**Background**

A regional rescue service flies searches that outlast battery drones, and also has to drop supplies where vehicles can't go. It buys by tender. It needs a six-rotor petrol-electric hybrid payload drone with a steerable camera, carried to the site in a van and launched by two people.

**Goals**

- Payload: 10 kg rated and 15 kg at most, bolted on or slung.
- Take-off mass: 42 kg at most. Dry mass with camera and radar: 23.6 kg.
- On-board supply: 48 V, 5.5 kW continuous.
- Endurance: 4 h on a full tank with only the camera.
- After an engine failure: 90 s of powered flight at full mass, to land.
- Camera: from the horizon to straight down and 130° to either side, steady in flight.
- Landing: 1.3 m/s at full mass without damage.

**Constraints**

- Ready to fly: at most 2.8 m across and 0.7 m high.
- In the van: standing on its own gear within a circle of 1.35 m. Propellers may come off; arms stay attached.
- Payloads already in service have four M4 screws on a 40 x 90 mm pattern.
- Use from -10 to 35 °C, in dust and light rain.
- One stop control within reach on the ground must cut every power source. A single broken wire in it must not stop the rotors in flight.
- Fuel is filled without removing covers.
- Volume: 100 a year. This is a premium product: reliability and service in the field come before price, but tooling must suit the volume.
- The maker is a small firm for aircraft and special vehicles, with machining, sheet metal, welding, tube work, plastics and assembly. Suppliers provide castings, mouldings, coatings, electronics and engines. Composite parts are bought finished only.

**Design reasoning**

**1. What the loads are**

- Hover at 42 kg takes 42 x 9.81 / 6 = 69 N a rotor. I size for 130 N, 1.9 times that, for gusts and control.
- A landing at 1.3 m/s brings 0.5 x 42 x 1.3² = 35 J.
- Hover needs about 3.3 N m at 2,130 rpm per rotor, or 4.4 kW at six shafts and about 5.1 kW from the bus. The 5.5 kW supply leaves 0.4 kW for avionics, pumps, the overlap and thin air at 35 °C; whether that is enough must be measured.

**2. Six large propellers that overlap**

The propellers are 884 mm across, on a radius of 800 mm. Neighbouring rotors are also 800 mm apart, so the discs overlap by 84 mm. Arms 2, 4 and 6 are therefore bent up by 45 mm.

- Propellers of 780 mm would not overlap, but hover power rises as 1/diameter: 5.1 x 884 / 780 = 5.8 kW, more than the generator gives.
- Longer arms, with 20 mm between the discs, put the rotors at 904 mm. They could all be straight, but to clear the floor when folded the hinges would move out by 104 mm. The stowed circle would grow from 1.22 to 1.33 m, only just inside the limit, and lift would bend the arms' roots 18% harder.

The lift lost in the overlap must be measured.

**3. Arms that lift closes**

The arms fold down on a 6 mm pin, 493 mm from the centre and 8 mm under the tube's axis. The socket's nose butts on the knuckle above the pin, so lift presses the joint shut. Folding up would put the same moment on the lock.

- Moment: 130 N x 0.307 m = 40 N m. Over about 25 mm from pin to butt this is 1.6 kN, or 28 MPa in the pin's two shear faces.
- A threaded sleeve covers the joint and jams on a cone. It takes the reverse load at landing.
- Folded, a motor's edge hangs 377 - 307 - 46 = 24 mm over the floor.
- The inner tube is 30 x 1.2 in 6061. At the root clamp it sees 130 N x 0.582 m = 76 N m, or 101 MPa.

Each tube is held in two split clamps between a 3 mm and a 2.5 mm plate of 7075. The clamp halves meet before they can crush the tube. Aluminium can be sawn, bent, drilled and clamped in our own shop; it costs mass, as the check shows.

**4. Fuel around the arms**

A flat-bottomed tank above the arms would be simple. Letting the tank down between them puts about 3.5 L beside the tubes and saves some 30 mm of height under the batteries. The price is six sumps, each with a self-sealing pickup, joined in one collector.

At 100 a year, rotomoulded anti-static PA6 with a 2 mm wall suits this shape. The tunnel cores have 3° of draft. Rubber carries the tank; foam at its sides and top takes up scatter and swelling. The filler stands outside the canopy.

Plain PA6 can hold a charge at filling that a bonded nozzle doesn't drain, hence the anti-static grade for tank and neck. A steel band round the neck is wired to a tank bracket's screw, and the anodising is masked under the wire's lug and where that bracket, its clamp and the plates meet. The nozzle's lead is clipped to the band's ear before the cap comes off.

**5. A deck that doesn't rock with the rotors**

Batteries and avionics stand on a 1.5 mm deck over the tank. Four posts alone would let it rock. A 110 x 1 column round them is clamped between upper plate and ribs: the posts end 0.3 mm short, so their screws load the column. Two spars cross the ribs. I estimate 100 Hz, above the rotors' 53 Hz at top speed and their blades' 71 Hz in hover. Near full thrust the blades do reach 100 Hz, so this must be tested, and column and spars stiffened until the deck stays clear of it.

**6. Landing on springs**

Rigid legs that gave 5 mm would see 35 J / 0.005 m = 7 kN on average. Instead, a strut slides 30 mm in each leg against a polyurethane rod of 15 N/mm.

- The rod is fitted 12.2 mm short, so it pushes with 183 N, and 633 N at the end. It takes (183 + 633) / 2 x 0.030 = 12.2 J.
- A quarter of the landing is 8.87 J, plus 2.75 J as the weight sinks: 11.6 J.
- At full stroke, without friction, each foot gives 633 / cos 27° = 710 N. Friction in the guides adds force but shortens the stroke, so at 1.3 m/s the peak stays about the same. Four feet bring 42 kg to about 7 g, which sizes the brackets.

**7. Engine, camera and payload**

The generator set hangs from a 4 mm cradle at four points, each with two captive rubber isolators. A bellows joins it to the air cleaner.

The payload face has the 40 x 90 pattern. The gimbal comes off it with four screws. A 15 kg load there, 82 mm ahead of centre, needs only 12 N m of trim. Two clamps on the rear brace take slung loads. A hook that drops them in flight isn't in the model yet and must be added.

Four damper balls of 2 N/mm under 0.63 kg give 18 Hz, half the rotors' 35 Hz in hover.

**8. Drives: needed against given**

| Axis | Needed | Given |
|---|---|---|
| Rotor | 3.3 N m hover, 6.2 peak | 3.5 rated, 6.5 peak |
| Crankshaft, 7,000 rpm | 5.5 kW / 733 rad/s = 7.5 N m before losses | 8 rated, 10 peak |
| Gimbal yaw, 100°/s in 0.1 s | under 0.63 x 0.088² x 17.5 = 0.09 N m | 0.12 rated |
| Pitch and roll, the same | under 0.63 x 0.056² x 17.5 = 0.035 N m | 0.06 rated |
| Throttle servo | return spring to be measured | 0.33 N m rated, 22 N at its 15 mm horn |

Each rotor runs in two 6901 bearings. In hover at full mass it has only 6% of rated torque to spare, which the overlap may use up. The crankshaft's row leaves only 6% for generator and rectifier losses, so continuous output needs a bench test, and a stronger set if they take more.

**9. Power, stop and lines**

Full thrust takes about 280 A. The generator gives 115 A and two 6S packs in series the rest. Two separate latches hold the battery contactor and the generator with its ignition. A stop is a contact that closes, so a broken wire changes nothing in flight.

The button under the frame lies inside the ring of propellers, and it leaves one 12 V and 5 V supply live behind a 5 A fuse. So the crew's main stop is a hand-held radio sender. On its signal the aircraft's radio resets both latches and a second later switches that supply off, until the packs are unplugged. The sender needs a guard, as it works in flight too, and the rotors must arm only while the radio hears it; neither is specified yet. The crew ends each day with it, which tries the last cut.

Each arm's cables run inside its tube, with 25 mm of slack for the fold. Fuel hoses have 4 mm bore and coolant hoses 8 mm. Two radiators hang in the rotors' wash.

**Making**

- Plates, cradle and tank brackets: laser-cut aluminium. One outline file replaces tooling.
- Hinge halves, sleeves, clamps, motor mounts: turned or milled. The sleeve's thread and cone are cut in one chucking.
- Tubes: sawn and jig-drilled. The three bent ones are bent in the softer T4 temper and aged after.
- Yoke, ball shells, skid tees, brace clamps: nylon powder printing, for hollow shapes in small numbers.
- Canopy: vacuum-formed ASA over one male tool.
- Bought: generator set, motors, carbon propellers, controllers, batteries, radiators, pumps, avionics, camera, radar, bushes and springs.

**Assembly and service**

1. Screw pumps, leg sockets, posts and distribution board to the lower plate.
2. Build the arms on the bench, lay them in and bolt on the upper plate with posts and column.
3. Hang the generator set and the gimbal; fit legs, struts and skids.
4. Lower the tank over the arms; fit brackets, bonding wire, radar and deck.
5. Fit avionics, canopy, filler cap and propellers.

Four thumb nuts free the canopy. With the deck, the tank brackets and the hoses off, the tank lifts out. Pumps unscrew from below. Changing an inner tube means taking the tank off.

**Check against the brief**

- Payload 10 kg: to be tested, as the overlap may use up the rotors' reserve. It fits within 42 kg, with less fuel. With the gimbal off it leaves nearly 8 L. A full tank leaves 5 kg.
- Payload 15 kg: to be tested. With the gimbal off it leaves only about a litre, some ten minutes of flight, and one more kilogram of dry mass would use that up. At 20° of tilt 0.4 L of it is out of reach, so dry mass must come down before this load flies.
- Dry mass 23.6 kg: missed. I estimate 27.0 kg, to be weighed; aluminium tubes and plates are part of the cause. 3.4 kg must come off before release. Carbon arm tubes, centre plates and deck, bought finished at a higher price, come first: 944 cm³ at 1.15 g/cm³ less saves 1.1 kg. They need inserts for the lower plate's threads, moulded bent tubes, and a trial of the clamps and rivets on carbon. A weighed parts list must show where the other 2.3 kg can be saved.
- 48 V, 5.5 kW: to be tested, with cooling at 35 °C. The radiators have no fan, so with the rotors stopped the engine may only idle.
- Endurance 4 h: to be tested. Mean power is about 3.4 kW, so 9.6 kg of petrol must give 1 kWh per 0.7 kg.
- 90 s without engine: 80% of 5 Ah at 116 A gives 124 s; to be tested.
- Camera: range met, 150° to each side (130° asked) and 90° down, though legs cross the picture when it looks level to the side, and the silencer hides part of it toward the rear. The buyer must be asked whether turning the aircraft will do; if not, legs and silencer must move. Steadiness is to be tested: looking straight down, one axis of sway is left to picture steadying.
- Landing at 1.3 m/s: to be tested. If all four feet share it, each spring takes 11.6 of its 12.2 J; a landing on one skid can bottom the struts. The load on legs and tees must then be worked out, and the stroke lengthened if they can't bear it.
- Size: met, 2.48 of 2.8 m across, 0.62 of 0.7 m high, 1.22 of 1.35 m stowed with propellers off.
- Two people: dry, it is 27.0 / 2 = 13.5 kg each to lift; launching is to be tried.
- Payload pattern and filling: met, with four M4 threads on 40 x 90 mm and the filler outside the canopy.
- Stop: to be tested, with the sender's range. There are three supplies, and the hand-held stop cuts each: the packs at the contactor, the generator with its ignition, and the 12 V and 5 V supply that the button leaves live. It is used from outside the ring of propellers, and a broken wire doesn't stop the rotors. If the radio fails on the ground, only the button is left, inside that ring. A second stop receiver, apart from the radio, must close that gap before release.
- Dust, rain and -10 °C: to be tested; the hinges have no seals, and need rings under their sleeves if grit or water gets in.
- Cost: not costed.

Other weak spots: the anti-static grade's toughness and fuel resistance must be tested, and the resistance from neck to frame measured. About 0.4 L of fuel is out of reach at 20° of tilt. The level sender reads only above the arm tunnels; below that the flow meter counts. The model doesn't yet have the drop hook, the second stop receiver or the lighter parts called for before release: it still has aluminium tubes and plates.

design.py (build123d, millimetres) builds the pieces and their assembly, and ends with product, the parts list, where each made piece names the folder of its shop programs. Its other words: bodies: what moves as one, the first standing still; joins: how the copies of a body hold; joints: a tree, each at 0 in the pose drawn; stops: copies that meet at the end of a range; loops: pins that close a linkage; springs: their two ends; cables: drawn only; order: each copy with the way it comes from, and how far; show: about six seconds of the product at work; carries: the load of its use; yearly: how many are made in a year; spec: the ratings, loads, sizes and flows of such a product; drives: what moves each axis; tools: tool points with their payload; balances: it walks, flies, swims or balances. Part 1 of 5:

FILE: design.py
"""Hybrid hexacopter payload drone: six folding arms, a flat-twin generator set, a six-sump tank and a ball camera."""
import functools
from math import acos, asin, atan, cos, degrees, radians, sin, sqrt, tan

from build123d import *

# Every screw that goes into metal is set with medium thread-locker; nuts have nylon inserts, but for the lamps', which are thread-locked too.

# ---- Rotors and arms. Arm 1 is the nose (+x); arms 2, 4 and 6 are bent up and turn clockwise.
ARMS = range(6)
ARM_Z, ROTOR_R, RISE = 385, 800, 45
TUBE_D, TUBE_WALL, BENT_WALL, TUBE_SEAT, CLAMP_SEAT = 30, 1.2, 1.5, 30.2, 30.1
TUBE_START = 66
BEND_START, BEND_R, BEND_ANGLE = 55, 75, 28
BEND_RUN = (RISE - 2 * BEND_R * (1 - cos(radians(BEND_ANGLE)))) / sin(radians(BEND_ANGLE))
PUSH_FIT, BEARING_FIT, RUBBER_FIT = 0.08, 0.01, 0.3  # oversize of plugs, journals and rubber bushes
CLEAR = {2.2: 2.5, 2.5: 2.9, 3: 3.4, 4: 4.5, 5: 5.5, 6: 6.6}  # clearance holes
PITCH = {2.5: 0.45, 3: 0.5, 4: 0.7, 5: 0.8, 6: 1}

# ---- Fold hinge; x counts from the socket's mouth
HINGE_R, SOCKET_D, COLLAR_D, COLLAR_X = 398, 35, 38, 70
FIN_T, FIN_ROOT, FIN_TIP_Y, FIN_BLEND = 3, (15, -7), 20, 7.5  # two splayed fins under the socket; the root is (y, z)
FIN_SIDE = [(0, -18), (55, -31), (COLLAR_X, -21)]  # their wedge, as (x, z)
SOCKET_DEPTH, SOCKET_BORE, HINGE_WAY, WAY_END, WAY_FLOOR, WAY_ROUND = 38, 28, 27, 74, -0.5, 5.5  # the harness passes over the lug
PIVOT_X, PIVOT_Z, PIN_D, PIN_L, FOLD = 95, -8, 6, 26, 90  # the pin lies under the sleeve, so far out that a folded arm clears the floor
NOSE_D, NOSE_REACH, NOSE_ROUND = 35.8, 9, 10  # the knuckle's face meets the nose at this reach from the pin: ahead of it when spread, under it when folded
BUTT_X, HEEL_Z = PIVOT_X + NOSE_REACH, PIVOT_Z - NOSE_REACH
LUG_R, LUG_W, FORK_W, FORK_PLAY = 7, 12, 14.2, 0.3
CONE_X, CONE_END = 75, 86  # the sleeve jams on this 5.7 degree cone and so keeps its own thread from turning
CATCH_R, CATCH_Z = (18.3, 24.3), -14  # run up two turns on a folded arm, the sleeve's mouth enters this groove and latches it
KNUCKLE_THREAD, KNUCKLE_FLOOR, KNUCKLE_END = 105, 109, 158  # the thread runs on past the locked sleeve's, so that only the cone stops it
LOCK_M, LOCK_PITCH, LOCK_TURNS, LOCK_RUN = 36, 2, 14, 14.5  # turns to unlock, and to the rivet's head, which keeps the sleeve on its thread
SLEEVE_X, SLEEVE_L, SLEEVE_D, SLEEVE_RIM = 77, 47, 46, 5
SLEEVE_CONE, SLEEVE_NUT, SLEEVE_RECESS = 7, (31, 43), 39  # the first two from the sleeve's mouth; the recess is a diameter
FLUTES, FLUTE_R, FLUTE_DEPTH = 8, 8, 1.5
BUSH_D, BUSH_L, BUSH_FLANGE, BUSH_T, BUSH_BEND = 8, 6, 12, 1, 0.8
BUSH_CHAMFER = 1  # both mouths of the lug's bore clear the bend under a bush's flange
RIVET_D, RIVET_HOLE, RIVET_SEAT_D, RIVET_SEAT = 3.2, 3.3, 8, 17  # a blind rivet at each tube's end sets the rotor's axis upright and locks it; its seat counts from the tube's axis
SOCKET_RIVET_X, KNUCKLE_RIVET_X = 19, 151.5
INNER_TUBE_L = HINGE_R + SOCKET_DEPTH - TUBE_START

# ---- Motor pod; the origin is where the motor's axis meets the tube's
POD_D, POD_FLOOR, POD_TOP, POD_WALL, POD_DECK, COVER_T = 90, -15, 9, 2.5, 3, 1.5
NECK_W, NECK_X, POD_SEAT, POD_MOUTH = 36, (-56, -47.5), -52, -101
EAR_L, EAR_W, EAR_H, EAR_BLEND, EAR_SCREW_Y, POD_SLIT, POD_SLIT_L, POD_RIVET_X = 14, 54, 12, 5.2, 22.5, 1.5, 30, -64
POD_WAY_D, POD_WAY_Z, POD_WAY_FACE, POD_BUSH_BORE = 18, -4.5, -41, 13  # the way passes the lead's XT60 plug, 15.5 x 8; a slit bush then goes round the lead
HARNESS_D = 10  # two cores of 12 AWG and two twisted pairs in a sleeve
COVER_PCD, COVER_BOSS_D, COVER_TAP, POD_WINDOW_D, POD_WINDOW_PCD = 79, 9, 10, 20, 58
MOTOR_D, MOTOR_H, MOTOR_SEAT_Z, MOTOR_SEAT_D, MOTOR_PCD, MOTOR_BASE_T = 92, 34, 41, 34, 40, 5
STATOR_D, STATOR_Z, MOTOR_SHAFT, MOTOR_BEARING, MOTOR_BEARING_Z = 83, (11, 25), 12, (24, 6), (2, 23)  # 6901 bearings
PROP_SPIGOT, PROP_PCD, PROP_TAP, PROP_HOLE = 10, 22, 8, 3.2  # four M3 round a centring spigot, under the cap
ESC_SIZE, ESC_SCREWS = (36, 62, 15), [(0, -24), (0, 24)]
LAMP_X, LAMP_D, LAMP_H, LAMP_TAIL, LAMP_M = -32, 20, 19, 32, 8
OUTER_TUBE_L = ROTOR_R + POD_SEAT - HINGE_R - KNUCKLE_FLOOR

# ---- Propeller; z counts from its seat on the motor
# It lifts its share of 42 kg at 2,130 rpm and 3.3 N m, and 130 N at 2,930 rpm and 6.2 N m
HUB_L, HUB_W, HUB_T, PROP_CAP_D, PROP_CAP_T, PROP_CAP_RECESS, PROP_CAP_M = 92, 32, 10, 32, 5, (29, 2), 6
BLADE = [  # radius, leading edge (y, z), trailing edge (y, z), thickness and, near the hub, the edges' thickness
    (HUB_L / 2, HUB_W / 2, 5, -HUB_W / 2, 5, HUB_T, HUB_T), (55, 17, 6.5, -21, 2, 9, 5), (70, 20, 10.5, -37, -6, 8, 1.6),
    (92, 23, 14, -55, -14, 7.5), (128, 25, 15, -66, -16, 7),  # the trailing edge keeps 10 over the arm's fittings
    (168, 25, 14, -65, -13, 6.5), (215, 25, 12, -56, -8, 6), (248, 24.5, 11, -50.5, -5.5, 5.5), (280, 24, 10, -45, -3.5, 5), (315, 23, 9, -39, -1.5, 4.5),
    (350, 22, 8.5, -33, 0, 4), (395, 21, 7.5, -25, 1.5, 3.2), (415, 18, 8, -21, 3.5, 2.8), (432, 11, 9.5, -16, 6.5, 2.2), (442, -2, 10.5, -13, 9.5, 1.6)]
BLADE_EDGE, BLADE_CAMBER = 0.8, 0.03

# ---- Centre frame
PLATE_T, STAR_T, CLAMP_H = 3, 2.5, 20
PLATE_TOP = ARM_Z - CLAMP_H
PLATE_Z, STAR_Z = PLATE_TOP - PLATE_T, ARM_Z + CLAMP_H
CLAMP_W, CLAMP_L, CLAMP_BOLT_X, CLAMP_BOLT_Y, CLAMP_R = 52, 25, 13, 19.5, (67, 193)
CLAMP_GAP = 0.25  # the halves meet when the tube is squeezed by 0.5%, so the bolts can't crush it
PINCH_X, PINCH_SEAT_Z, PINCH_BORE, BRACKET_TAP = 4.5, 8, 6, 7.5
CLAMP_LIGHTENING_D, CLAMP_LIGHTENING = 5.5, [(-12.5, 15.5), (12.5, 15.5)]
FRAME_R = CLAMP_R[1] + CLAMP_L
DOWEL_D, DOWEL_L = 4, 8
PLATE_R, SPOKE_W, PLATE_WINDOWS, WINDOW_CORNER = 205, 70, ((100, 127), (147, 193)), 6
STAR_HUB_R, STAR_HOLE, STAR_SLOT = 92, 72, (94, 34)
WAY_R, WAY_D, WAY_ANGLES = 84, 20, (30, 150, 210, 330)
GROMMET_WALL, GROMMET_LIP, GROMMET_CATCH = 2.5, 2, 0.6  # every hole by which cables pass a centre plate or the deck's middle has one
BOARD_D, BOARD_T, BOARD_LIFT, BOARD_HOLES = 116, 2.4, 8, ((36, 30), (50, 150), (50, 210), (36, 330))  # holes: radius and angle
TERMINAL_R, TERMINAL_PITCH = 28, 15.9  # a radial pair of 85 A terminals takes a standard two-hole 6 AWG lug, 5/8 inch centres
TERMINAL_ANGLES = {"generator": (150, 210), "battery": (270, 90)}  # plus and minus; the generator's lugs point at their way holes, the battery's are bent up into the well
BOARD_PLUGS = {"power module": (15, 15), "bus": (15, -15), "pulse": (20, 0)}
BOARD_Z = PLATE_TOP + BOARD_LIFT

# ---- Tank; z counts from its floor
PAD_T, PAD_SIZE, PAD_R = 3, (10, 50), 199
FOAM_PAD_T, FOAM_FITTED, SIDE_CUSHION = 6, 4, (40, 22)  # foam at the tank's sides and top takes up its scatter and its swelling
TANK_Z, TANK_R, TANK_H, TANK_WALL, TANK_ROUND, TANK_COVE = PLATE_TOP + PAD_T, 229, 108, 2, 7, 5
TANK_FLAT, TANK_RECESS, RECESS_W = 215, 208, (64, 92)
DRUM_R, DRUM_FLARE, DRUM_H, WELL_R, TUNNEL_W, TUNNEL_H, TUNNEL_HUB_R = 194, 6, 128, 60, 60, 46, 97
CORE_DRAFT, DIMPLE_R, DIMPLE_H = 3, 25, 6  # on the well and the tunnels; dimples clear the screws under the floor
FILLER_ANGLE, FILLER_R, FILLER_D, FILLER_FOOT, FILLER_H, SPUR_W, SPUR_TOP = 210, 275, 48, 8, 187, 40, 100
HUMP_R, HUMP_W, HUMP_TOP = 236, 22, 128  # a closed gusset between spur and neck
FILLER_PITCH, CAP_RELIEF, NECK_L, NECK_BORE, NECK_SPIGOT = 2, 6, 32, 39, (FILLER_D - 2 * TANK_WALL, 8)  # the thread runs on 4.6 past the shut cap
NECK_TOP = FILLER_H - NECK_L
FEED_R, PORT_D, BLEED_ANGLE, SENDER_AT, VENT_AT = 170, 10, 319, (135, 30), (135, 210)  # the vent lets the drum fill, to 13 L
CUP_R, CUP_DEPTH, PICKUP_L, PICKUP_WINDOW = (12, 19), 4.5, 6, 3.2  # a cup under each outlet brings its pickup down to the floor
SENDER_GAP = 4  # under the probe's tip, where the floor is plain
PORT_BORE, SENDER_BORE, PORT_LIP, PORT_NOSE, PORT_SQUEEZE, PORT_BARB = 6, 14, 2, 4.5, 0.3, 0.7  # the ports' grommets
FUEL_BARB, FUEL_HOSE, COOLANT_BARB, COOLANT_HOSE = 5, 6, 9, 12  # hoses of 4 x 6 and 8 x 12
CAP_D, CAP_H, CAP_TOP, GASKET_T, VENT_M, SEAL_FITTED = 56, 34, 5, 2, 5, 0.8  # flat seals keep this share of their thickness
CAP_FLUTES, CAP_FLUTE_R, CAP_FLUTE_DEPTH, CAP_RIM = 18, 6, 1, 6  # the cap's grip
CAP_Z = TANK_Z + FILLER_H + SEAL_FITTED * GASKET_T + CAP_TOP - CAP_H
BRACKET_T, BRACKET_BAR, BRACKET_Z, BRACKET_WINDOW, BRACKET_HORN_Y, BRACKET_EAR = 3, 4, (-22, 65), (42, 52), 30, 4  # the bars cross at the top corners
BRACKET_SCREW_Y, BRACKET_SCREW_Z, PAD_SCREW_Z = 22.5, 11, 54.5
PAD_FOOT, PAD_NOSE, PAD_PLAY = 13, 12, 0.3  # the white block stands out through the window and straddles the tube
PAD_FLANGE, PAD_WALL = (52, (36, 60)), 2.5  # its flange bears on the cushion, and it is pocketed from the back

# ---- Deck and canopy
RIB_SIZE, RIB_WALL, RIB_CORNER, RIB_L, RIB_POST_HOLE = 15, 1, 1.5, 300, 10.5  # two square tubes under the deck carry the batteries
RIB_Z = TANK_Z + DRUM_H + FOAM_FITTED
# A column round the posts and two spars across the ribs put the deck's rocking near 100 Hz, over the rotors (29-53) and their blades in hover (71)
COLUMN_D, COLUMN_WALL, COLUMN_L = 110, 1, RIB_Z - STAR_Z - STAR_T
COLUMN_NIP = 0.3  # the posts are this much short, so that their screws clamp the column
SPAR_Y, SPAR_L, SPAR_T, SPAR_H, SPAR_TIP, SPAR_TAPER = 46, 326, 3, RIB_SIZE - RIB_WALL, 5, 70
SPAR_TABS, SPAR_TAB_L, SPAR_PLAY = (-150, -70, 70, 150), 12, 0.2
DECK_Z, DECK_T, DECK_CORNERS, DECK_HOLE = RIB_Z + RIB_SIZE, 1.5, ((178, 34), (88, 156)), 50
DECK_PORT = 38  # over the level sender and the vent
DECK_TOP = DECK_Z + DECK_T
POST_D, POST_TAP, DECK_POST_XY, STUD_XY = 10, 13, 34, 78
BATTERY_SIZE, BATTERY_Y, STRAP_X, STRAP_W, STRAP_T = (150, 46, 52), 122, 55, 20, 1.5
FUSE_X, FUSE_SIZE, FUSE_SCREWS = -114, (20, 52, 18), [(0, -14), (0, 14)]
CONTACTOR_AT, CONTACTOR_SIZE, CONTACTOR_SCREWS, CONTACTOR_STUD_Y = (112, -68), (42, 50, 18), [(-15, 0), (15, 0)], 16
LATCH_AT, LATCH_SIZE, LATCH_PITCH = [(56, -86), (-56, -86)], (26, 18, 12), 8
STANDBY_FUSE_AT, STANDBY_FUSE_SIZE = (142, -48), (12, 24, 14)
CANOPY_Z, CANOPY_R, CANOPY_SKIRT, CANOPY_H, CANOPY_T = 478, 223, 18, 107, 2
CANOPY_TOP_R, CANOPY_CORNER, CANOPY_ROUND = 203, 11, 9
THUMB_D, THUMB_H, THUMB_TOP, STUD_L, THUMB_WASHER_T = 14, 14, 2.5, 11, 1.5
CANOPY_POST_L = CANOPY_Z + CANOPY_H - CANOPY_T - DECK_TOP

# ---- Landing gear
LEAN, LEG_D, SKID_D, LEG_Y = 27, 20, 16, 186.5
LEG_WALL, SKID_WALL, BRACE_WALL = 1.5, 2, 1.5  # in 7075 the gear springs back from 850 N a foot
LEG_BOLT_R = CLAMP_R[1] + CLAMP_BOLT_X  # each leg hangs from a root clamp's bolt
LEG_X = LEG_BOLT_R * cos(radians(60)) - CLAMP_BOLT_Y * sin(radians(60))
LEG_BOLT_Y = LEG_BOLT_R * sin(radians(60)) + CLAMP_BOLT_Y * cos(radians(60)) - LEG_Y
FITTING_W, LEG_SOCKET_L, LEG_SOCKET_FLOOR, LEG_SOCKET_ROUND, LEG_PIN_AT = 25, 46, 18, (22, 9), 35
LEG_TAIL, LEG_TAIL_T, LEG_TAP, LEG_SCREWS = -44, 7, 14, [(-7.5, -36), (7.5, -36)]
FOAM_D, FOAM_L, SKID_L = 32, 160, 640
SKID_Z = FOAM_D / 2
SKID_Y = LEG_Y + (PLATE_Z - SKID_Z) * tan(radians(LEAN))
LEG_SPAN = (PLATE_Z - SKID_Z) / cos(radians(LEAN))
TEE_D, TEE_L, TEE_H, TEE_FLOOR, TEE_PIN_AT, PRINT_PLAY = 23, 44, 42, 11, 30, 0.3
TEE_GUSSET = (6, 36)  # thickness and height
BRACE_Z, BRACE_FLOOR, BRACE_MOUTH, BRACE_PIN_AT, BRACE_LEG_PIN = 135, 18, 42, 31, -13
BRACE_LUG, BRACE_SLIT = (-27, -14, 9, 6), (1, 21)  # under the socket: place, diameter and thickness; the slit's width and length
BRACE_Y = LEG_Y + (PLATE_Z - BRACE_Z) * tan(radians(LEAN))
BRACE_AT = (PLATE_Z - BRACE_Z) / cos(radians(LEAN))
BRACE_L = 2 * (BRACE_Y - BRACE_FLOOR)
HOOK_Y, HOOK_D, HOOK_T, HOOK_EYE = 60, 26, 14, 19

# ---- A strut slides in each leg against a polyurethane spring; places count down the leg
STRUT_STROKE, STRUT_TUBE, STRUT_WALL, STRUT_PLAY = 30, 16, 1.5, 0.08  # hard anodising takes up half of the play, for an f7 fit
STRUT_D, STRUT_BORE = STRUT_TUBE - STRUT_PLAY, STRUT_TUBE - 2 * STRUT_WALL
STRUT_BUSH = (18, 15)  # ISO 3547 wrapped bush: outside and length
STRUT_PIN_D, STRUT_PIN_AT, STRUT_SLOT_W, STRUT_HEAD = 3, BRACE_AT + BRACE_LEG_PIN, 4, 12  # in a rear leg the brace clamp's bolt is the pin
STRUT_TOP = STRUT_PIN_AT - STRUT_HEAD
STRUT_L, LEG_END = LEG_SPAN - TEE_FLOOR - STRUT_TOP, LEG_SPAN - TEE_H - STRUT_STROKE
LEG_L = LEG_END - LEG_SOCKET_FLOOR
GUIDE_D, GUIDE_L, GUIDE_SPIGOT, SPRING_SEAT_L = LEG_D - 2 * LEG_WALL - 0.3, 10, 8, 24
SPRING_D, SPRING_FREE, SPRING_AT = 14, 190, LEG_SOCKET_FLOOR + SPRING_SEAT_L
SPRING_L = STRUT_TOP - GUIDE_L - SPRING_AT

# ---- Slit rings on the tubes, and what they carry
RING_EARS, RING_EAR_H = (4, 3, 5), 9  # the ear that the screw passes, the slit, the tapped ear
RING_D, RING_T, RING_X, RING_TAB, RING_SCREWS = 42, 7, (243, 333), (30, 52), [(-9, -45), (9, -45)]
HANGER_D, HANGER_T, HANGER_X, HANGER_TILT, HANGER_FOOT, HANGER_SCREW_Y = 38, 10, (561, 665), 50, 6, 42
RADIATOR_X, RADIATOR_SIZE, RADIATOR_DROP = 518, (160, 96, 32), 37
RADIATOR_BARBS = (27, 41)  # both hoses follow the arm's left side
RADIATOR_PITCH, RADIATOR_GAP, RADIATOR_RAIL = 6, 4.2, 11  # of the tubes; the fins between them are left off
# A second radiator lies in rotor 3's wash. Together they have 310 cm2 of fins, for 5 kW at 70 K; with the rotors stopped the engine only idles
REAR_RADIATOR_X, REAR_RADIATOR_SIZE, REAR_HANGER_X = RADIATOR_X, (120, 228, 28), (HANGER_X[0], 580)
RADAR_SIZE, RADAR_Z, HOOD_L, HOOD_T, HOOD_SCREWS, PILOT_AT = (34, 92, 90), 16, 50, 2, [(-17, -38), (-17, 38)], (5, 12)
PILOT_D, PILOT_Z, RADAR_FOOT = 44, 39, (8, 60, 22)
BUMPER_X, BUMPER_L, BUMPER_D = 342, 38, 42

# ---- Generator set; its origin is the middle of the crankshaft
ENGINE = (-54, 0, 263)
BORE, THROW, ROD_L, CYLINDER_X, CRANK_D, CRANK_PIN, PISTON_PIN = 47, 18, 72, 7, 20, 16, 10
PISTON_Y = sqrt(ROD_L ** 2 - THROW ** 2)
CASE_D, CASE_L, BARREL_D, JACKET_D, HEAD_Y = 84, 84, 55, 62, 148
HEAD_D, HEAD_FACE, HEAD_DISH, PLUG_BOSS_D, HEAD_RIBS = 68, 157, (46, 7), 25, 6  # the head is dished round its plug, with ribs across the dish
CYLINDER_FLANGES, FLANGE_SQUARE, STUD_SQUARE = ((40, 48), (90, 96), (126, 136)), 66, 50  # at the foot, under the jacket and under the head
JACKET_RIBS, TRANSFER_W, TRANSFER_OUT = (103, 111, 119), 24, 34
SENSOR_AT, SENSOR_SIZE = (-12, -131, FLANGE_SQUARE / 2), (30, 12, 11)
CRANK_BEARING = (47, 14, 24)  # 6204: outside, width, from the middle
PILLARS, PILLAR_H = [(x, y) for x in (-26, 26) for y in (-28, 28)], 55
INTAKE_Z, INTAKE_D, THROTTLE_X, THROTTLE_BODY = 52, 36, 194, (181, 208)
SPIGOT_L, BEAD_L, BEAD_H = 10, 2, 0.6
BOOT_D, BOOT_BORE, BOOT_WALL, BOOT_FOLDS, BOOT_FOLD_D, BOOT_FOLD_W = 40, 35.6, 1.2, 3, 52, 5.2  # the bellows lets the engine move on its isolators
HOSE_CLAMP_W, HOSE_CLAMP_T, HOSE_CLAMP_EAR, BOOT_SQUEEZE = 7, 0.6, (6, 4), 0.4
SILENCER_AT, SILENCER_D, SILENCER_L, SHIELD_GAP = (5, -78), 64, 172, 4
BARB_AT, BARB_Z, BARB_L = (-32, -149), 28, 26
CRADLE_Z, CRADLE_T, CRADLE_ARM, CRADLE_EYE = ENGINE[2] + PILLAR_H, 4, 20, 30
MOUNTS = [(x, s * y) for x, y in ((0, 86), (-110, 82)) for s in (-1, 1)]
RUBBER_D, RUBBER_T, RUBBER_NECK, MOUNT_SPIGOT, MOUNT_POST_D, MOUNT_STUD, MOUNT_TAP = 24, 8, 14, 8, 18, 11, 14
RUBBER_PRELOAD = 1
MOUNT_POST_L = PLATE_Z - CRADLE_Z - CRADLE_T - RUBBER_T
SERVO_Y, SERVO_Z, SERVO_PLATE_T, HORN_R, HORN_Z, LINK_T, THROTTLE_SWING = 62, 11.5, 3, 15, 29, 5, 40
SERVO_CASE, SERVO_MIDDLE = (40.4, 20), 10.1  # standard servo; the case's middle counts from the output
SERVO_HOLES = [(SERVO_MIDDLE + x, y) for x in (-24.75, 24.75) for y in (-5, 5)]
SERVO_PLATE_SCREWS = [(-6, 29), (8, 29)]
CLEANER_SIZE, CLEANER_Z, CLEANER_SEAM, CLEANER_DOME, CLEANER_KEEL = (45, 84, 74), 272, (49, 53), (36, 54), (13, 8)
CLEANER_BOSSES, CLEANER_BOSS_Z, CLEANER_LEVER = ((12, 11), (22, 10), (34, 20)), 24, (-14, 18, -39, 61)  # upright bosses on each flank: place and diameter
CONTROLLER_X, CONTROLLER_SIZE, CONTROLLER_SCREWS = -162, (68, 100, 28), [(x, y) for x in (-12, 12) for y in (-28, 28)]
UNITS = {"Water pump": (124, 60, 0), "Ignition": (124, 240, -90), "Fuel pump": (124, 300, -90), "Fuel collector": (0, 0, 0),
         "Coolant tank": (199, 90, -90), "Stop bracket": (199, 150, -90)}  # radius, angle and turn
FLANGE, FLANGE_SCREWS = (60, 14, 3), [(-25, 0), (25, 0)]  # screwed on from below, so that the tank stays in place
COLLECTOR_D, COLLECTOR_Y, COLLECTOR_H, COLLECTOR_REACH, COLLECTOR_INLET_Z = 36, 22, 28, 28, -9  # holds 70 mL for the pump
COLLECTOR_OUTLET_Z, PUMP_INLET_Z, PUMP_OUTLET, PUMP_RETURN = -6, -18, (-16, 15, -22), (-24, -8, -14)
METER_D, METER_L, METER_M, METER_THREAD, METER_BARB = 14, 20, 8, 6, 9  # the flow meter is screwed into the pump's outlet
COOLANT_TANK_Y, COOLANT_TANK_D, COOLANT_TANK_Z, COOLANT_TANK_PORTS = 57, 44, (-34, 46), ((-33, 57, -17), (11, 24, -26))  # its cap is the circuit's highest point

# ---- Stop button, under the frame's rim; its own sizes count from the panel's face
STOP_BRACKET_W, STOP_BEND_Y, STOP_PANEL_H, STOP_CORNER, STOP_DROP, STOP_HOLE = 62, 9, 46, 16, 26, 16.2
STOP_PANEL_Y = STOP_BEND_Y + 2 * FLANGE[2]
BUTTON_M, BUTTON_THREAD_L, BUTTON_COLLAR, BUTTON_HEAD, BUTTON_RISE, BUTTON_STEM, BUTTON_TRAVEL, BUTTON_DEEP = 16, 9.5, (20, 5), (30, 14), 27, 13, 4, 28
BUTTON_COVER = 8  # over the plug-in terminals
BUTTON_NUT_Z = (-6, -2)  # on a panel of 2

# ---- Gimbal; the ball's centre is the origin of its pieces
YAW_X, BALL_AT, BALL_R, BALL_W, SHELL_T = 82, (114, 0, 168), 56, 80, 2.5
PAYLOAD_Z, PAYLOAD_T, PAYLOAD_SIZE, PAYLOAD_POSTS = 283, 4, (88, 104), [(x, y) for x in (-36, 36) for y in (-29, 29)]
PAYLOAD_HOLES = [(x, y) for x in (-20, 20) for y in (-45, 45)]  # the payload face: four M4 on 40 x 90 take the gimbal, or another payload in its place
LOOM_WINDOW = (-22, 16, 26)  # place, length and width; the payload's plug passes it
DAMPER_D, DAMPER_H, DAMPERS, DAMPER_PLATE_T = 16, 12.5, [(x, y) for x in (-20, 20) for y in (-27, 27)], 2.5  # four balls of 2 N/mm under 0.63 kg: 18 Hz
DAMPER_NECK, DAMPER_LIP, DAMPER_PIN_D, DAMPER_CAP, DAMPER_PLAY = 8, (11, 1.5), 3, (12, 1.5), 3  # a pin through each ball catches the gimbal if the ball tears
GIMBAL_PLATE_Z = PAYLOAD_Z - DAMPER_PLATE_T
DAMPER_PLATE_Z = GIMBAL_PLATE_Z - DAMPER_H - DAMPER_PLATE_T
YAW_RANGE, PITCH_RANGE, ROLL_RANGE = (-152, 152), (-32, 92), (-42, 42)  # to the hard stops; the driver keeps 2 inside them
STOP_PIN_D, YAW_STOP_R, YAW_FINGER = 3, 27, (23.5, 30, 6)  # the finger's radii, and its height over the yoke
PITCH_STOP_R, PITCH_STOP_ANGLE, PITCH_GROOVE, ROLL_STOP_D = 14.5, -30, (4, 4.5), 6
YAW_MOTOR, TILT_MOTOR = (44, 18, 26, 3), (35, 13.5, 20, 2.5)  # diameter, height, screw circle, thread
HOLLOW_D = 8  # the cable's way through each gimbal axis
YOKE_TOP, YOKE_BACK = DAMPER_PLATE_Z - YAW_MOTOR[1] - BALL_AT[2], YAW_X - BALL_AT[0]
YOKE_Y, YOKE_ARM_W, YOKE_DEPTH, YOKE_SHOULDER, YOKE_WALL = (44.5, 56.5), 11, 14, 20, 2
YOKE_ARM_X, YOKE_BAR_W, YOKE_FLARE, YOKE_KNEE, YOKE_ELBOW, YOKE_BLEND = -27, 17, (56, 70), (26, 0), (-19, -13), 8  # the arms hang plumb and turn forward into their bosses
IDLER_BOSS, DRIVE_BOSS = (37, 62, 6), (42, 58.5, 2.5)  # diameter, outer face and its round
DISC_D, DISC_FACE_D, DISC_T, DISC_DISH, DISC_DISH_D, DISC_LAND = 88, 74, 2, 6, 72, 0.8  # the side covers are dished, and carry on the ball's curve
DISC_SCREW_R, DISC_SCREW_ANGLES, DISC_SCREW_SEAT, SHELL_BOSS, SHELL_MOUTH = 39.5, (17, 163, 197, 343), 4.8, (6.5, 8), 84.5
IDLER = (12, 21, 5)  # 6801 bearing
SHELL_LIP = (1.5, 3)  # thickness and lap
WINDOW_D, WINDOW_T, WINDOW_X, ROLL_X = 44, 2, 50.5, -44
CAMERA_SIZE, CAMERA_X, CRADLE_SHEET, CAMERA_CRADLE = (56, 40, 42), -24, 2, (27, 28)
CAMERA_SCREWS = (-18, -8)

LOW = (Align.CENTER, Align.CENTER, Align.MIN)
CUT = Mode.SUBTRACT


def polar(r, angle):
    return r * cos(radians(angle)), r * sin(radians(angle))


def ring_of(r, count, start=0):
    return [polar(r, start + 360 * i / count) for i in range(count)]


def rod(start, end, d, mode=Mode.ADD):
    """A round feature from point to point."""
    way = Vector(end) - Vector(start)
    add(Solid.make_cylinder(d / 2, way.length, Plane(start, z_dir=way)), mode=mode)


def rounds(points, d, z0, z1, mode=Mode.ADD):
    """Upright bosses or holes."""
    with Locations(*[(x, y, z0) for x, y in points]):
        Cylinder(d / 2, z1 - z0, align=LOW, mode=mode)


def block(x, y, z, corner=0, mode=Mode.ADD):
    """A block between limits, with its upright edges rounded."""
    with BuildSketch(Plane.XY.offset(z[0])) as plan:
        with Locations((sum(x) / 2, sum(y) / 2)):
            RectangleRounded(x[1] - x[0], y[1] - y[0], corner) if corner else Rectangle(x[1] - x[0], y[1] - y[0])
    extrude(plan.sketch.moved(Location()), amount=z[1] - z[0], dir=(0, 0, 1), mode=mode)


def about(size):
    return -size / 2, size / 2


def turned(profile, axis=Axis.Z, mode=Mode.ADD):
    """A profile of (radius, length) points, revolved about z or x."""
    with BuildSketch(Plane.XZ if axis == Axis.Z else Plane.XY) as half:
        Polygon(*(profile if axis == Axis.Z else [(x, r) for r, x in profile]), align=None)
    revolve(half.sketch, axis, mode=mode)


def holes(points, d):
    """Round holes in the sketch in hand."""
    with Locations(*points):
        Circle(d / 2, mode=CUT)


def rivet_seat(x, side):
    """A spot face and a hole through the wall round a tube that lies along x."""
    axis, side = Vector(x, 0, 0), Vector(side)
    rod(axis + side * RIVET_SEAT, axis + side * TUBE_D, RIVET_SEAT_D, CUT)
    rod(axis, axis + side * TUBE_D, RIVET_HOLE, CUT)


def along_leg(s, t=0):
    """(y, z) of the point s down the leg and t outward of its axis."""
    return s * sin(radians(LEAN)) + t * cos(radians(LEAN)), -s * cos(radians(LEAN)) + t * sin(radians(LEAN))


# ======== Centre frame

def on_arms(points):
    return [(x * cos(a) - y * sin(a), x * sin(a) + y * cos(a)) for a in (radians(60 * k) for k in ARMS) for x, y in points]


CLAMP_BOLTS = on_arms([(r + CLAMP_BOLT_X, s * CLAMP_BOLT_Y) for r in CLAMP_R for s in (-1, 1)])
LEGS = [(-1, -1), (-1, 1), (1, -1), (1, 1)]
LEG_TAIL_SCREWS = [(sx * LEG_X + x, sy * (LEG_Y + y)) for sx, sy in LEGS for x, y in LEG_SCREWS]
BOARD_SCREWS = [polar(*hole) for hole in BOARD_HOLES]
DECK_POSTS = ring_of(DECK_POST_XY * sqrt(2), 4, 45)
STUDS = ring_of(STUD_XY * sqrt(2), 4, 45)
UNIT_SCREWS = {name: [tuple(p + q for p, q in zip(polar(r, a), polar(x, a + turn))) for x, _ in FLANGE_SCREWS] for name, (r, a, turn) in UNITS.items()}
UNIT_SCREWS["Generator controller"] = [(CONTROLLER_X + x, y) for x, y in CONTROLLER_SCREWS]
UNDER_SCREWS = [p for points in UNIT_SCREWS.values() for p in points]
GIMBAL_POSTS = [(YAW_X + x, y) for x, y in PAYLOAD_POSTS]


def make_lower_plate():
    with BuildSketch() as windows:
        for inner, outer in PLATE_WINDOWS[::-1]:
            Circle(outer)
            Circle(inner, mode=CUT)
        with PolarLocations(FRAME_R / 2, 6):
            Rectangle(FRAME_R, SPOKE_W, mode=CUT)
        fillet(windows.vertices(), WINDOW_CORNER)
    with BuildPart() as plate:
        with BuildSketch() as plan:
            Circle(PLATE_R)
            with PolarLocations(FRAME_R / 2, 6):
                RectangleRounded(FRAME_R, CLAMP_W, 2)
            add(windows.sketch, mode=CUT)
            holes([polar(WAY_R, a) for a in WAY_ANGLES], WAY_D)
            holes(CLAMP_BOLTS + LEG_TAIL_SCREWS + GIMBAL_POSTS, CLEAR[4])
            holes(UNDER_SCREWS, 3)
            holes(MOUNTS, CLEAR[5])
            holes(BOARD_SCREWS, CLEAR[3])
        extrude(amount=PLATE_T)
    return plate.part


def make_upper_plate():
    with BuildPart() as plate:
        with BuildSketch():
            Circle(STAR_HUB_R)
            with PolarLocations(FRAME_R / 2, 6):
                RectangleRounded(FRAME_R, CLAMP_W, 2)
            with PolarLocations((CLAMP_R[0] + FRAME_R) / 2, 6):
                SlotOverall(*STAR_SLOT, mode=CUT)
            Circle(STAR_HOLE / 2, mode=CUT)
            holes(CLAMP_BOLTS + DECK_POSTS, CLEAR[4])
        extrude(amount=STAR_T)
    return plate.part


def make_root_clamp():
    """One half of a split clamp. A pinch screw from each side draws it on the tube; the bolts then pass both plates."""
    with BuildPart() as clamp:
        block((0, CLAMP_L), about(CLAMP_W), (CLAMP_GAP / 2, CLAMP_H))
        rod((0, 0, 0), (CLAMP_L, 0, 0), CLAMP_SEAT, CUT)
        rounds([(CLAMP_BOLT_X, s * CLAMP_BOLT_Y) for s in (-1, 1)], CLEAR[4], 0, CLAMP_H, CUT)
        rounds([(CLAMP_BOLT_X, 0)], DOWEL_D, 0, CLAMP_H, CUT)
        rounds([(PINCH_X, CLAMP_BOLT_Y)], CLEAR[3], 0, CLAMP_H, CUT)
        rounds([(PINCH_X, CLAMP_BOLT_Y)], PINCH_BORE, PINCH_SEAT_Z, CLAMP_H, CUT)
        rounds([(PINCH_X, -CLAMP_BOLT_Y)], 3, 0, CLAMP_H, CUT)
        for y, z in CLAMP_LIGHTENING:
            rod((0, y, z), (CLAMP_L, y, z), CLAMP_LIGHTENING_D, CUT)
        for s in (-1, 1):  # M3 for the tank bracket
            rod((CLAMP_L, s * BRACKET_SCREW_Y, BRACKET_SCREW_Z), (CLAMP_L - BRACKET_TAP, s * BRACKET_SCREW_Y, BRACKET_SCREW_Z), 3, CUT)
    return clamp.part


def make_distribution_board():
    with BuildPart() as board:
        with BuildSketch():
            Circle(BOARD_D / 2)
            holes(BOARD_SCREWS, 3.2)
        extrude(amount=BOARD_T)
    return board.part


def post(length):
    """A round spacer, tapped M4 at both ends."""
    with BuildPart() as spacer:
        Cylinder(POST_D / 2, length, align=LOW)
        chamfer(spacer.edges().filter_by(GeomType.CIRCLE), 0.5)
        rounds([(0, 0)], 4, 0, POST_TAP, CUT)
        rounds([(0, 0)], 4, length - POST_TAP, length, CUT)
    return spacer.part


DECK_POST_L = DECK_Z - RIB_WALL - COLUMN_NIP - STAR_Z - STAR_T
GIMBAL_POST_L = PLATE_Z - PAYLOAD_Z - PAYLOAD_T


def make_deck_post():
    return post(DECK_POST_L)


def make_gimbal_post():
    return post(GIMBAL_POST_L)


def make_deck():
    (x0, y0), (x1, y1) = DECK_CORNERS
    with BuildPart() as deck:
        with BuildSketch() as plan:
            Polygon((x0, -y0), (x0, y0), (x1, y1), (-x1, y1), (-x0, y0), (-x0, -y0), (-x1, -y1), (x1, -y1), align=None)
            fillet(plan.vertices(), 12)
            Circle(DECK_HOLE / 2, mode=CUT)
            holes(DECK_POSTS + STUDS, CLEAR[4])
            holes([(FUSE_X + x, y) for x, y in FUSE_SCREWS] + [(CONTACTOR_AT[0] + x, CONTACTOR_AT[1] + y) for x, y in CONTACTOR_SCREWS], CLEAR[3])
            holes([polar(*SENDER_AT), polar(*VENT_AT)], DECK_PORT)
            with Locations(*[(x, s * SPAR_Y) for x in SPAR_TABS for s in (-1, 1)]):
                Rectangle(SPAR_TAB_L + SPAR_PLAY, SPAR_T + SPAR_PLAY, mode=CUT)
            with Locations(*[(x * STRAP_X, y * BATTERY_Y + side * (BATTERY_SIZE[1] + STRAP_T) / 2) for x, y in LEGS for side in (-1, 1)]):
                SlotOverall(STRAP_W + 4, 3, mode=CUT)
            with Locations((0, -BATTERY_Y), (0, BATTERY_Y)):
                SlotOverall(2 * DECK_POST_XY - RIB_SIZE - 2, 28, mode=CUT)
        extrude(amount=DECK_T)
    return deck.part


RIB_HOLES = [(0, -DECK_POST_XY), (0, DECK_POST_XY)]


def make_deck_rib():
    """It bears on the column. The posts pass its lower wall and end just under the upper one; the spars are bonded into its slots."""
    with BuildPart() as rib:
        with BuildSketch(Plane.XZ):
            with Locations((0, RIB_SIZE / 2)):
                RectangleRounded(RIB_SIZE, RIB_SIZE, RIB_CORNER)
                RectangleRounded(RIB_SIZE - 2 * RIB_WALL, RIB_SIZE - 2 * RIB_WALL, RIB_CORNER - RIB_WALL, mode=CUT)
        extrude(amount=RIB_L / 2, both=True)
        rounds(RIB_HOLES, RIB_POST_HOLE, 0, RIB_WALL, CUT)
        rounds(RIB_HOLES, CLEAR[4], 0, RIB_SIZE, CUT)
        with Locations((0, -SPAR_Y, RIB_WALL), (0, SPAR_Y, RIB_WALL)):
            Box(RIB_SIZE, SPAR_T + SPAR_PLAY, SPAR_H, align=LOW, mode=CUT)
    return rib.part


def make_deck_spar():
    """It stands on edge under the deck, with its tabs in the deck's slots."""
    half = SPAR_L / 2
    with BuildPart() as spar:
        with BuildSketch():
            Polygon((0, 0), (0, -SPAR_H), (half - SPAR_TAPER, -SPAR_H), (half, -SPAR_TIP), (half, 0), align=None)
            mirror(about=Plane.YZ)
            with Locations(*[(x, 0) for x in SPAR_TABS]):
                Rectangle(SPAR_TAB_L, 2 * (DECK_T - SPAR_PLAY))
        extrude(amount=SPAR_T)
    return spar.part


def make_deck_column():
    """It stands round the deck's four posts, whose screws draw the ribs down on it; the deck unscrews, and the tank lifts out"""
    return tube(COLUMN_D, COLUMN_WALL, COLUMN_L)


# ======== Arms

def tube(d, wall, length, cross=()):
    """A sawn tube along z, with bolt holes along x."""
    with BuildPart() as piece:
        with BuildSketch():
            Circle(d / 2)
            Circle(d / 2 - wall, mode=CUT)
        extrude(amount=length)
        for z in cross:
            rod((-d, 0, z), (d, 0, z), CLEAR[3], CUT)
    return piece.part


DOWEL_AT = CLAMP_R[0] + CLAMP_BOLT_X - TUBE_START
SOCKET_RIVET_AT, KNUCKLE_RIVET_AT, POD_RIVET_AT = HINGE_R + SOCKET_RIVET_X - TUBE_START, KNUCKLE_RIVET_X - KNUCKLE_FLOOR, OUTER_TUBE_L + POD_RIVET_X - POD_SEAT


def make_inner_tube():
    with BuildPart() as piece:
        add(tube(TUBE_D, TUBE_WALL, INNER_TUBE_L))
        rod((0, 0, DOWEL_AT), (TUBE_D, 0, DOWEL_AT), DOWEL_D + 0.1, CUT)  # clocks the arm in its root clamp
        rod((0, 0, SOCKET_RIVET_AT), (0, TUBE_D, SOCKET_RIVET_AT), RIVET_HOLE, CUT)
    return piece.part


def make_straight_tube():
    with BuildPart() as piece:
        add(tube(TUBE_D, TUBE_WALL, OUTER_TUBE_L))
        rod((0, 0, KNUCKLE_RIVET_AT), (0, TUBE_D, KNUCKLE_RIVET_AT), RIVET_HOLE, CUT)
        rod((0, 0, POD_RIVET_AT), (-TUBE_D, 0, POD_RIVET_AT), RIVET_HOLE, CUT)
    return piece.part


BENT_END = OUTER_TUBE_L - BEND_START - 2 * BEND_R * sin(radians(BEND_ANGLE)) - BEND_RUN * cos(radians(BEND_ANGLE))


def make_bent_tube():
    with BuildPart() as piece:
        with BuildLine(Plane.XZ) as path:
            Line((0, 0), (BEND_START, 0))
            up = JernArc((BEND_START, 0), (1, 0), BEND_R, BEND_ANGLE)
            slope = PolarLine(up @ 1, BEND_RUN, BEND_ANGLE)
            over = JernArc(slope @ 1, slope % 1, BEND_R, -BEND_ANGLE)
            Line(over @ 1, (OUTER_TUBE_L, RISE))
        with BuildSketch(Plane.YZ):
            Circle(TUBE_D / 2)
            Circle(TUBE_D / 2 - BENT_WALL, mode=CUT)
        sweep(path=path.line)
        rod((KNUCKLE_RIVET_AT, 0, 0), (KNUCKLE_RIVET_AT, TUBE_D, 0), RIVET_HOLE, CUT)
        rod((POD_RIVET_AT, 0, RISE), (POD_RIVET_AT, 0, RISE + TUBE_D), RIVET_HOLE, CUT)
    return piece.part


def harness_way(x0, x1):
    """The upper half of the hinge's bore, cut between two places."""
    with BuildSketch(Plane.YZ.offset(x0)) as way:
        Circle(HINGE_WAY / 2)
        with Locations((0, WAY_FLOOR)):
            Rectangle(2 * HINGE_WAY, HINGE_WAY, align=(Align.CENTER, Align.MAX), mode=CUT)
        fillet([v for v in way.vertices() if abs(v.Y - WAY_FLOOR) < 0.01], WAY_ROUND)
    extrude(way.sketch, amount=x1 - x0, dir=(1, 0, 0), mode=CUT)


FORK_X, CATCH_X = PIVOT_X - LUG_R - FORK_PLAY, PIVOT_X - PIVOT_Z  # the second is a folded arm's axis
SOCKET_NOSE = [(NOSE_D / 2 - 0.5, BUTT_X), (NOSE_D / 2, BUTT_X - 0.5), (NOSE_D / 2, CONE_END), (COLLAR_D / 2, CONE_X)]


def make_hinge_socket():
    """The fixed half. Its forked nose butts on the knuckle above the pin, so that thrust presses the joint shut."""
    (root_y, root_z), tip_z = FIN_ROOT, FIN_SIDE[1][1]
    with BuildPart() as socket:
        with BuildSketch(Plane.YZ) as section:
            Polygon((root_y - FIN_T, root_z), (FIN_TIP_Y - FIN_T, tip_z), (FIN_TIP_Y, tip_z), FIN_ROOT, align=None)
            mirror(about=Plane.YZ)
            Circle(SOCKET_D / 2)
            fillet([v for v in section.vertices() if tip_z < v.Y < -1], FIN_BLEND)
        extrude(amount=COLLAR_X)
        with BuildSketch(Plane.XZ):
            Polygon((0, SOCKET_D), *FIN_SIDE, (COLLAR_X, SOCKET_D), align=None)
        extrude(amount=SOCKET_D, both=True, mode=Mode.INTERSECT)
        turned([(0, BUTT_X), *SOCKET_NOSE, (COLLAR_D / 2, COLLAR_X), (0, COLLAR_X)], Axis.X)
        with BuildSketch(Plane.XZ):  # the nose is rounded from its butt to its heel
            with Locations((BUTT_X, HEEL_Z)):
                Rectangle(2 * (BUTT_X - CATCH_X + CATCH_R[0] + 1), 2 * NOSE_ROUND)
                RectangleRounded(COLLAR_X, COLLAR_X, NOSE_ROUND, align=(Align.MAX, Align.MIN), mode=CUT)
        extrude(amount=COLLAR_D, both=True, mode=CUT)
        with BuildSketch(Plane.XY.offset(CATCH_Z)):
            with Locations((CATCH_X, 0)):
                Circle(CATCH_R[1])
                Circle(CATCH_R[0], mode=CUT)
        extrude(amount=-COLLAR_D, mode=CUT)
        block((FORK_X, BUTT_X), about(FORK_W), (-COLLAR_D, 0), mode=CUT)
        harness_way(WAY_END, BUTT_X)
        turned([(0, 0), (TUBE_SEAT / 2 + 0.5, 0), (TUBE_SEAT / 2, 0.5), (TUBE_SEAT / 2, SOCKET_DEPTH), (SOCKET_BORE / 2, SOCKET_DEPTH),
                (SOCKET_BORE / 2, WAY_END), (0, WAY_END)], Axis.X, CUT)
        rod((PIVOT_X, -COLLAR_D, PIVOT_Z), (PIVOT_X, COLLAR_D, PIVOT_Z), PIN_D, CUT)
        rivet_seat(SOCKET_RIVET_X, (0, 1, 0))
    return socket.part


KNUCKLE_OUTSIDE = [(LOCK_M / 2 - 1.3, KNUCKLE_END), (LOCK_M / 2, KNUCKLE_END - 1.3), (LOCK_M / 2, BUTT_X)]
KNUCKLE_INSIDE = [(TUBE_SEAT / 2 + 0.4, KNUCKLE_END), (TUBE_SEAT / 2, KNUCKLE_END - 0.4), (TUBE_SEAT / 2, KNUCKLE_FLOOR)]

def make_hinge_knuckle():
    """The folding half: a threaded cup for the outer tube, with a lug on its face."""
    with BuildPart() as knuckle:
        turned([(0, KNUCKLE_FLOOR), *KNUCKLE_INSIDE[::-1], *KNUCKLE_OUTSIDE, (0, BUTT_X)], Axis.X)
        with BuildSketch(Plane.XZ):
            with Locations((PIVOT_X, PIVOT_Z)):
                Circle(LUG_R)
                Rectangle(NOSE_REACH, 2 * LUG_R, align=(Align.MIN, Align.CENTER))
        extrude(amount=LUG_W / 2, both=True)
        harness_way(BUTT_X, KNUCKLE_FLOOR)
        rod((PIVOT_X, -LUG_W, PIVOT_Z), (PIVOT_X, LUG_W, PIVOT_Z), BUSH_D, CUT)
        chamfer(knuckle.edges(Select.LAST).filter_by(GeomType.CIRCLE), BUSH_CHAMFER)
        rivet_seat(KNUCKLE_RIVET_X, (0, 1, 0))
    return knuckle.part


def cone_r(x):
    return (COLLAR_D + (NOSE_D - COLLAR_D) * (x - CONE_X) / (CONE_END - CONE_X)) / 2


SLEEVE_MOUTH_R, SLEEVE_THROAT_R = cone_r(SLEEVE_X), cone_r(SLEEVE_X + SLEEVE_CONE)


def make_lock_sleeve():
    """Screws inward along z, over the pin, until it jams on the socket's cone. Its skirt passes over the rivet's head."""
    r, recess, (near, far) = SLEEVE_D / 2, SLEEVE_RECESS / 2, SLEEVE_NUT
    with BuildPart() as sleeve:
        turned([(SLEEVE_MOUTH_R, 0), (r - 1, 0), (r, 1), (r, SLEEVE_L - 1), (r - 1, SLEEVE_L), (recess, SLEEVE_L), (recess, far), (LOCK_M / 2, far), (LOCK_M / 2, near),
                (recess, near), (recess, SLEEVE_CONE + 1), (SLEEVE_THROAT_R, SLEEVE_CONE + 1), (SLEEVE_THROAT_R, SLEEVE_CONE)])
        rounds(ring_of(r + FLUTE_R - FLUTE_DEPTH, FLUTES), 2 * FLUTE_R, 0, SLEEVE_L - SLEEVE_RIM, CUT)
    return sleeve.part


COVER_SCREWS = ring_of(COVER_PCD / 2, 4, 45)
MOTOR_SCREWS, PROP_SCREWS = ring_of(MOTOR_PCD / 2, 4, 45), ring_of(PROP_PCD / 2, 4, 45)
EAR_SCREWS = [(POD_MOUTH + EAR_L / 2, s * EAR_SCREW_Y) for s in (-1, 1)]


def mount_neck():
    """The clamp's barrel, with ears that run out as ribs toward the pod."""
    with BuildPart() as neck:
        with BuildSketch(Plane.YZ.offset(POD_MOUTH)) as section:
            Circle((NECK_W - 1) / 2)
            Rectangle(EAR_W, EAR_H)
            fillet([v for v in section.vertices() if abs(v.Y) > 1 and 1 < abs(v.X) < NECK_W / 2], EAR_BLEND)
        extrude(amount=NECK_X[0] - POD_MOUTH)
        with BuildSketch():
            Polygon((POD_MOUTH, 0), (NECK_X[0], 0), (NECK_X[0], NECK_W / 2), (POD_MOUTH + EAR_L, EAR_W / 2), (POD_MOUTH, EAR_W / 2), align=None)
            mirror(about=Plane.XZ)
        extrude(amount=NECK_W, both=True, mode=Mode.INTERSECT)
    return neck.part


def make_motor_mount():
    with BuildPart() as mount:
        with BuildSketch(Plane.XY.offset(POD_FLOOR)) as plan:
            Circle(POD_D / 2)
            Rectangle(-NECK_X[0], NECK_W, align=(Align.MAX, Align.CENTER))
            fillet([v for v in plan.vertices() if NECK_X[0] + 1 < v.X < 0], 5.5)
        extrude(amount=POD_TOP - POD_FLOOR)
        block(NECK_X, about(NECK_W), about(NECK_W))
        add(mount_neck())
        with BuildSketch(Plane.XY.offset(POD_FLOOR)) as room:  # for the speed controller
            Circle(POD_D / 2 - POD_WALL)
            holes(COVER_SCREWS, COVER_BOSS_D)
            fillet([v for v in room.vertices() if abs(v.Y) > 1 and abs(Vector(v).length - POD_D / 2 + POD_WALL) < 0.01], 5.5)
            with Locations((POD_WAY_FACE, 0)):  # a flat for the bush's collar
                Rectangle(POD_D, POD_D, align=(Align.MAX, Align.CENTER), mode=CUT)
        extrude(amount=POD_TOP - POD_DECK - POD_FLOOR, mode=CUT)
        rounds(ring_of(POD_WINDOW_PCD / 2, 4) + [(0, 0)], POD_WINDOW_D, 0, POD_TOP, CUT)
        rounds(MOTOR_SCREWS, CLEAR[4], 0, POD_TOP, CUT)
        rounds(COVER_SCREWS, 3, POD_FLOOR, POD_FLOOR + COVER_TAP, CUT)
        turned([(0, POD_MOUTH), (CLAMP_SEAT / 2 + 0.5, POD_MOUTH), (CLAMP_SEAT / 2, POD_MOUTH + 0.5), (CLAMP_SEAT / 2, POD_SEAT), (0, POD_SEAT)], Axis.X, CUT)
        rod((POD_SEAT, 0, POD_WAY_Z), (-POD_D / 3, 0, POD_WAY_Z), POD_WAY_D, CUT)
        block((POD_MOUTH, POD_MOUTH + POD_SLIT_L), about(EAR_W), about(POD_SLIT), mode=CUT)
        rounds(EAR_SCREWS, CLEAR[3], 0, EAR_H, CUT)
        rounds(EAR_SCREWS, 3, -EAR_H, 0, CUT)
        rivet_seat(POD_RIVET_X, (0, 0, 1))
    return mount.part


def make_pod_cover():
    with BuildPart() as cover:
        with BuildSketch():
            Circle(POD_D / 2)
            holes(COVER_SCREWS + ESC_SCREWS, CLEAR[3])
            holes([(LAMP_X, 0)], LAMP_M + 0.4)
        extrude(amount=COVER_T)
    return cover.part


def make_propeller_cap():
    """It covers the propeller's screws, and is screwed to the spigot's end."""
    r, bore, (recess, deep) = PROP_CAP_D / 2, CLEAR[PROP_CAP_M] / 2, PROP_CAP_RECESS
    with BuildPart() as cap:
        turned([(bore, deep), (recess / 2, deep), (recess / 2, 0), (r, 0), (r, PROP_CAP_T - 1), (r - 1, PROP_CAP_T), (bore, PROP_CAP_T)])
    return cap.part


def ring_screw_r(d):
    return d / 2 + RING_EAR_H / 2 - 0.5


def slit_ring(bore, d, thick, foot, tilt=0):
    """A clamp ring along x, with its ears on top (leaning to +y by tilt) and a foot below."""
    near, slit, far = RING_EARS
    with BuildPart() as ring:
        with BuildSketch(Plane.YZ):
            Circle(d / 2)
            add(foot)
            with Locations(Rot(0, 0, -tilt)):
                with Locations((-near - slit / 2, 0)):
                    Rectangle(near + slit + far, d / 2 + RING_EAR_H - 1, align=(Align.MIN, Align.MIN))
                Rectangle(slit, d, align=(Align.CENTER, Align.MIN), mode=CUT)
            Circle(bore / 2, mode=CUT)
        extrude(amount=thick)
        with Locations(Rot(-tilt, 0, 0)):
            rod((thick / 2, -near - slit / 2, ring_screw_r(d)), (thick / 2, 0, ring_screw_r(d)), CLEAR[3], CUT)
            rod((thick / 2, 0, ring_screw_r(d)), (thick / 2, far + slit / 2, ring_screw_r(d)), 3, CUT)
    return ring.part


def make_arm_ring():
    with BuildSketch() as tab:
        RectangleRounded(*RING_TAB, 4, align=(Align.CENTER, Align.MAX))
        holes(RING_SCREWS, CLEAR[4])
    return slit_ring(TUBE_D, RING_D, RING_T, tab.sketch)


def make_payload_clamp():
    with BuildSketch() as eye:
        with Locations((0, -HOOK_EYE / 2)):
            SlotCenterToCenter(HOOK_EYE, 12, rotation=90)
        holes([(0, -HOOK_EYE)], CLEAR[5])
    return slit_ring(SKID_D, HOOK_D, HOOK_T, eye.sketch)


def make_radiator_hanger():
    y, z = RADIATOR_SIZE[1] / 2, -RADIATOR_DROP
    with BuildSketch() as arch:
        Polygon((0, -5), (12, -5), (y - 13, z + HANGER_FOOT), (y, z + HANGER_FOOT), (y, z), (y - 16, z), (10, -15), (0, -15), align=None)
        mirror(about=Plane.YZ)
    with BuildPart() as hanger:
        add(slit_ring(TUBE_D, HANGER_D, HANGER_T, arch.sketch, HANGER_TILT))
        rounds([(HANGER_T / 2, s * HANGER_SCREW_Y) for s in (-1, 1)], CLEAR[4], z, z + HANGER_FOOT, CUT)
    return hanger.part


def make_radar_hood():
    with BuildPart() as hood:
        with BuildSketch():
            with Locations((-RADAR_SIZE[0], 0)):
                RectangleRounded(HOOD_L, RADAR_SIZE[1] + 2, 4, align=(Align.MIN, Align.CENTER))
            holes(HOOD_SCREWS, CLEAR[3])
            holes([PILOT_AT], CLEAR[4])
        extrude(amount=HOOD_T)
    return hood.part


def make_arm_bumper():
    return tube(BUMPER_D, (BUMPER_D - TUBE_D) / 2, BUMPER_L)


# ======== Tank and canopy

TANK_OUTLETS = ring_of(FEED_R, 6, 30)
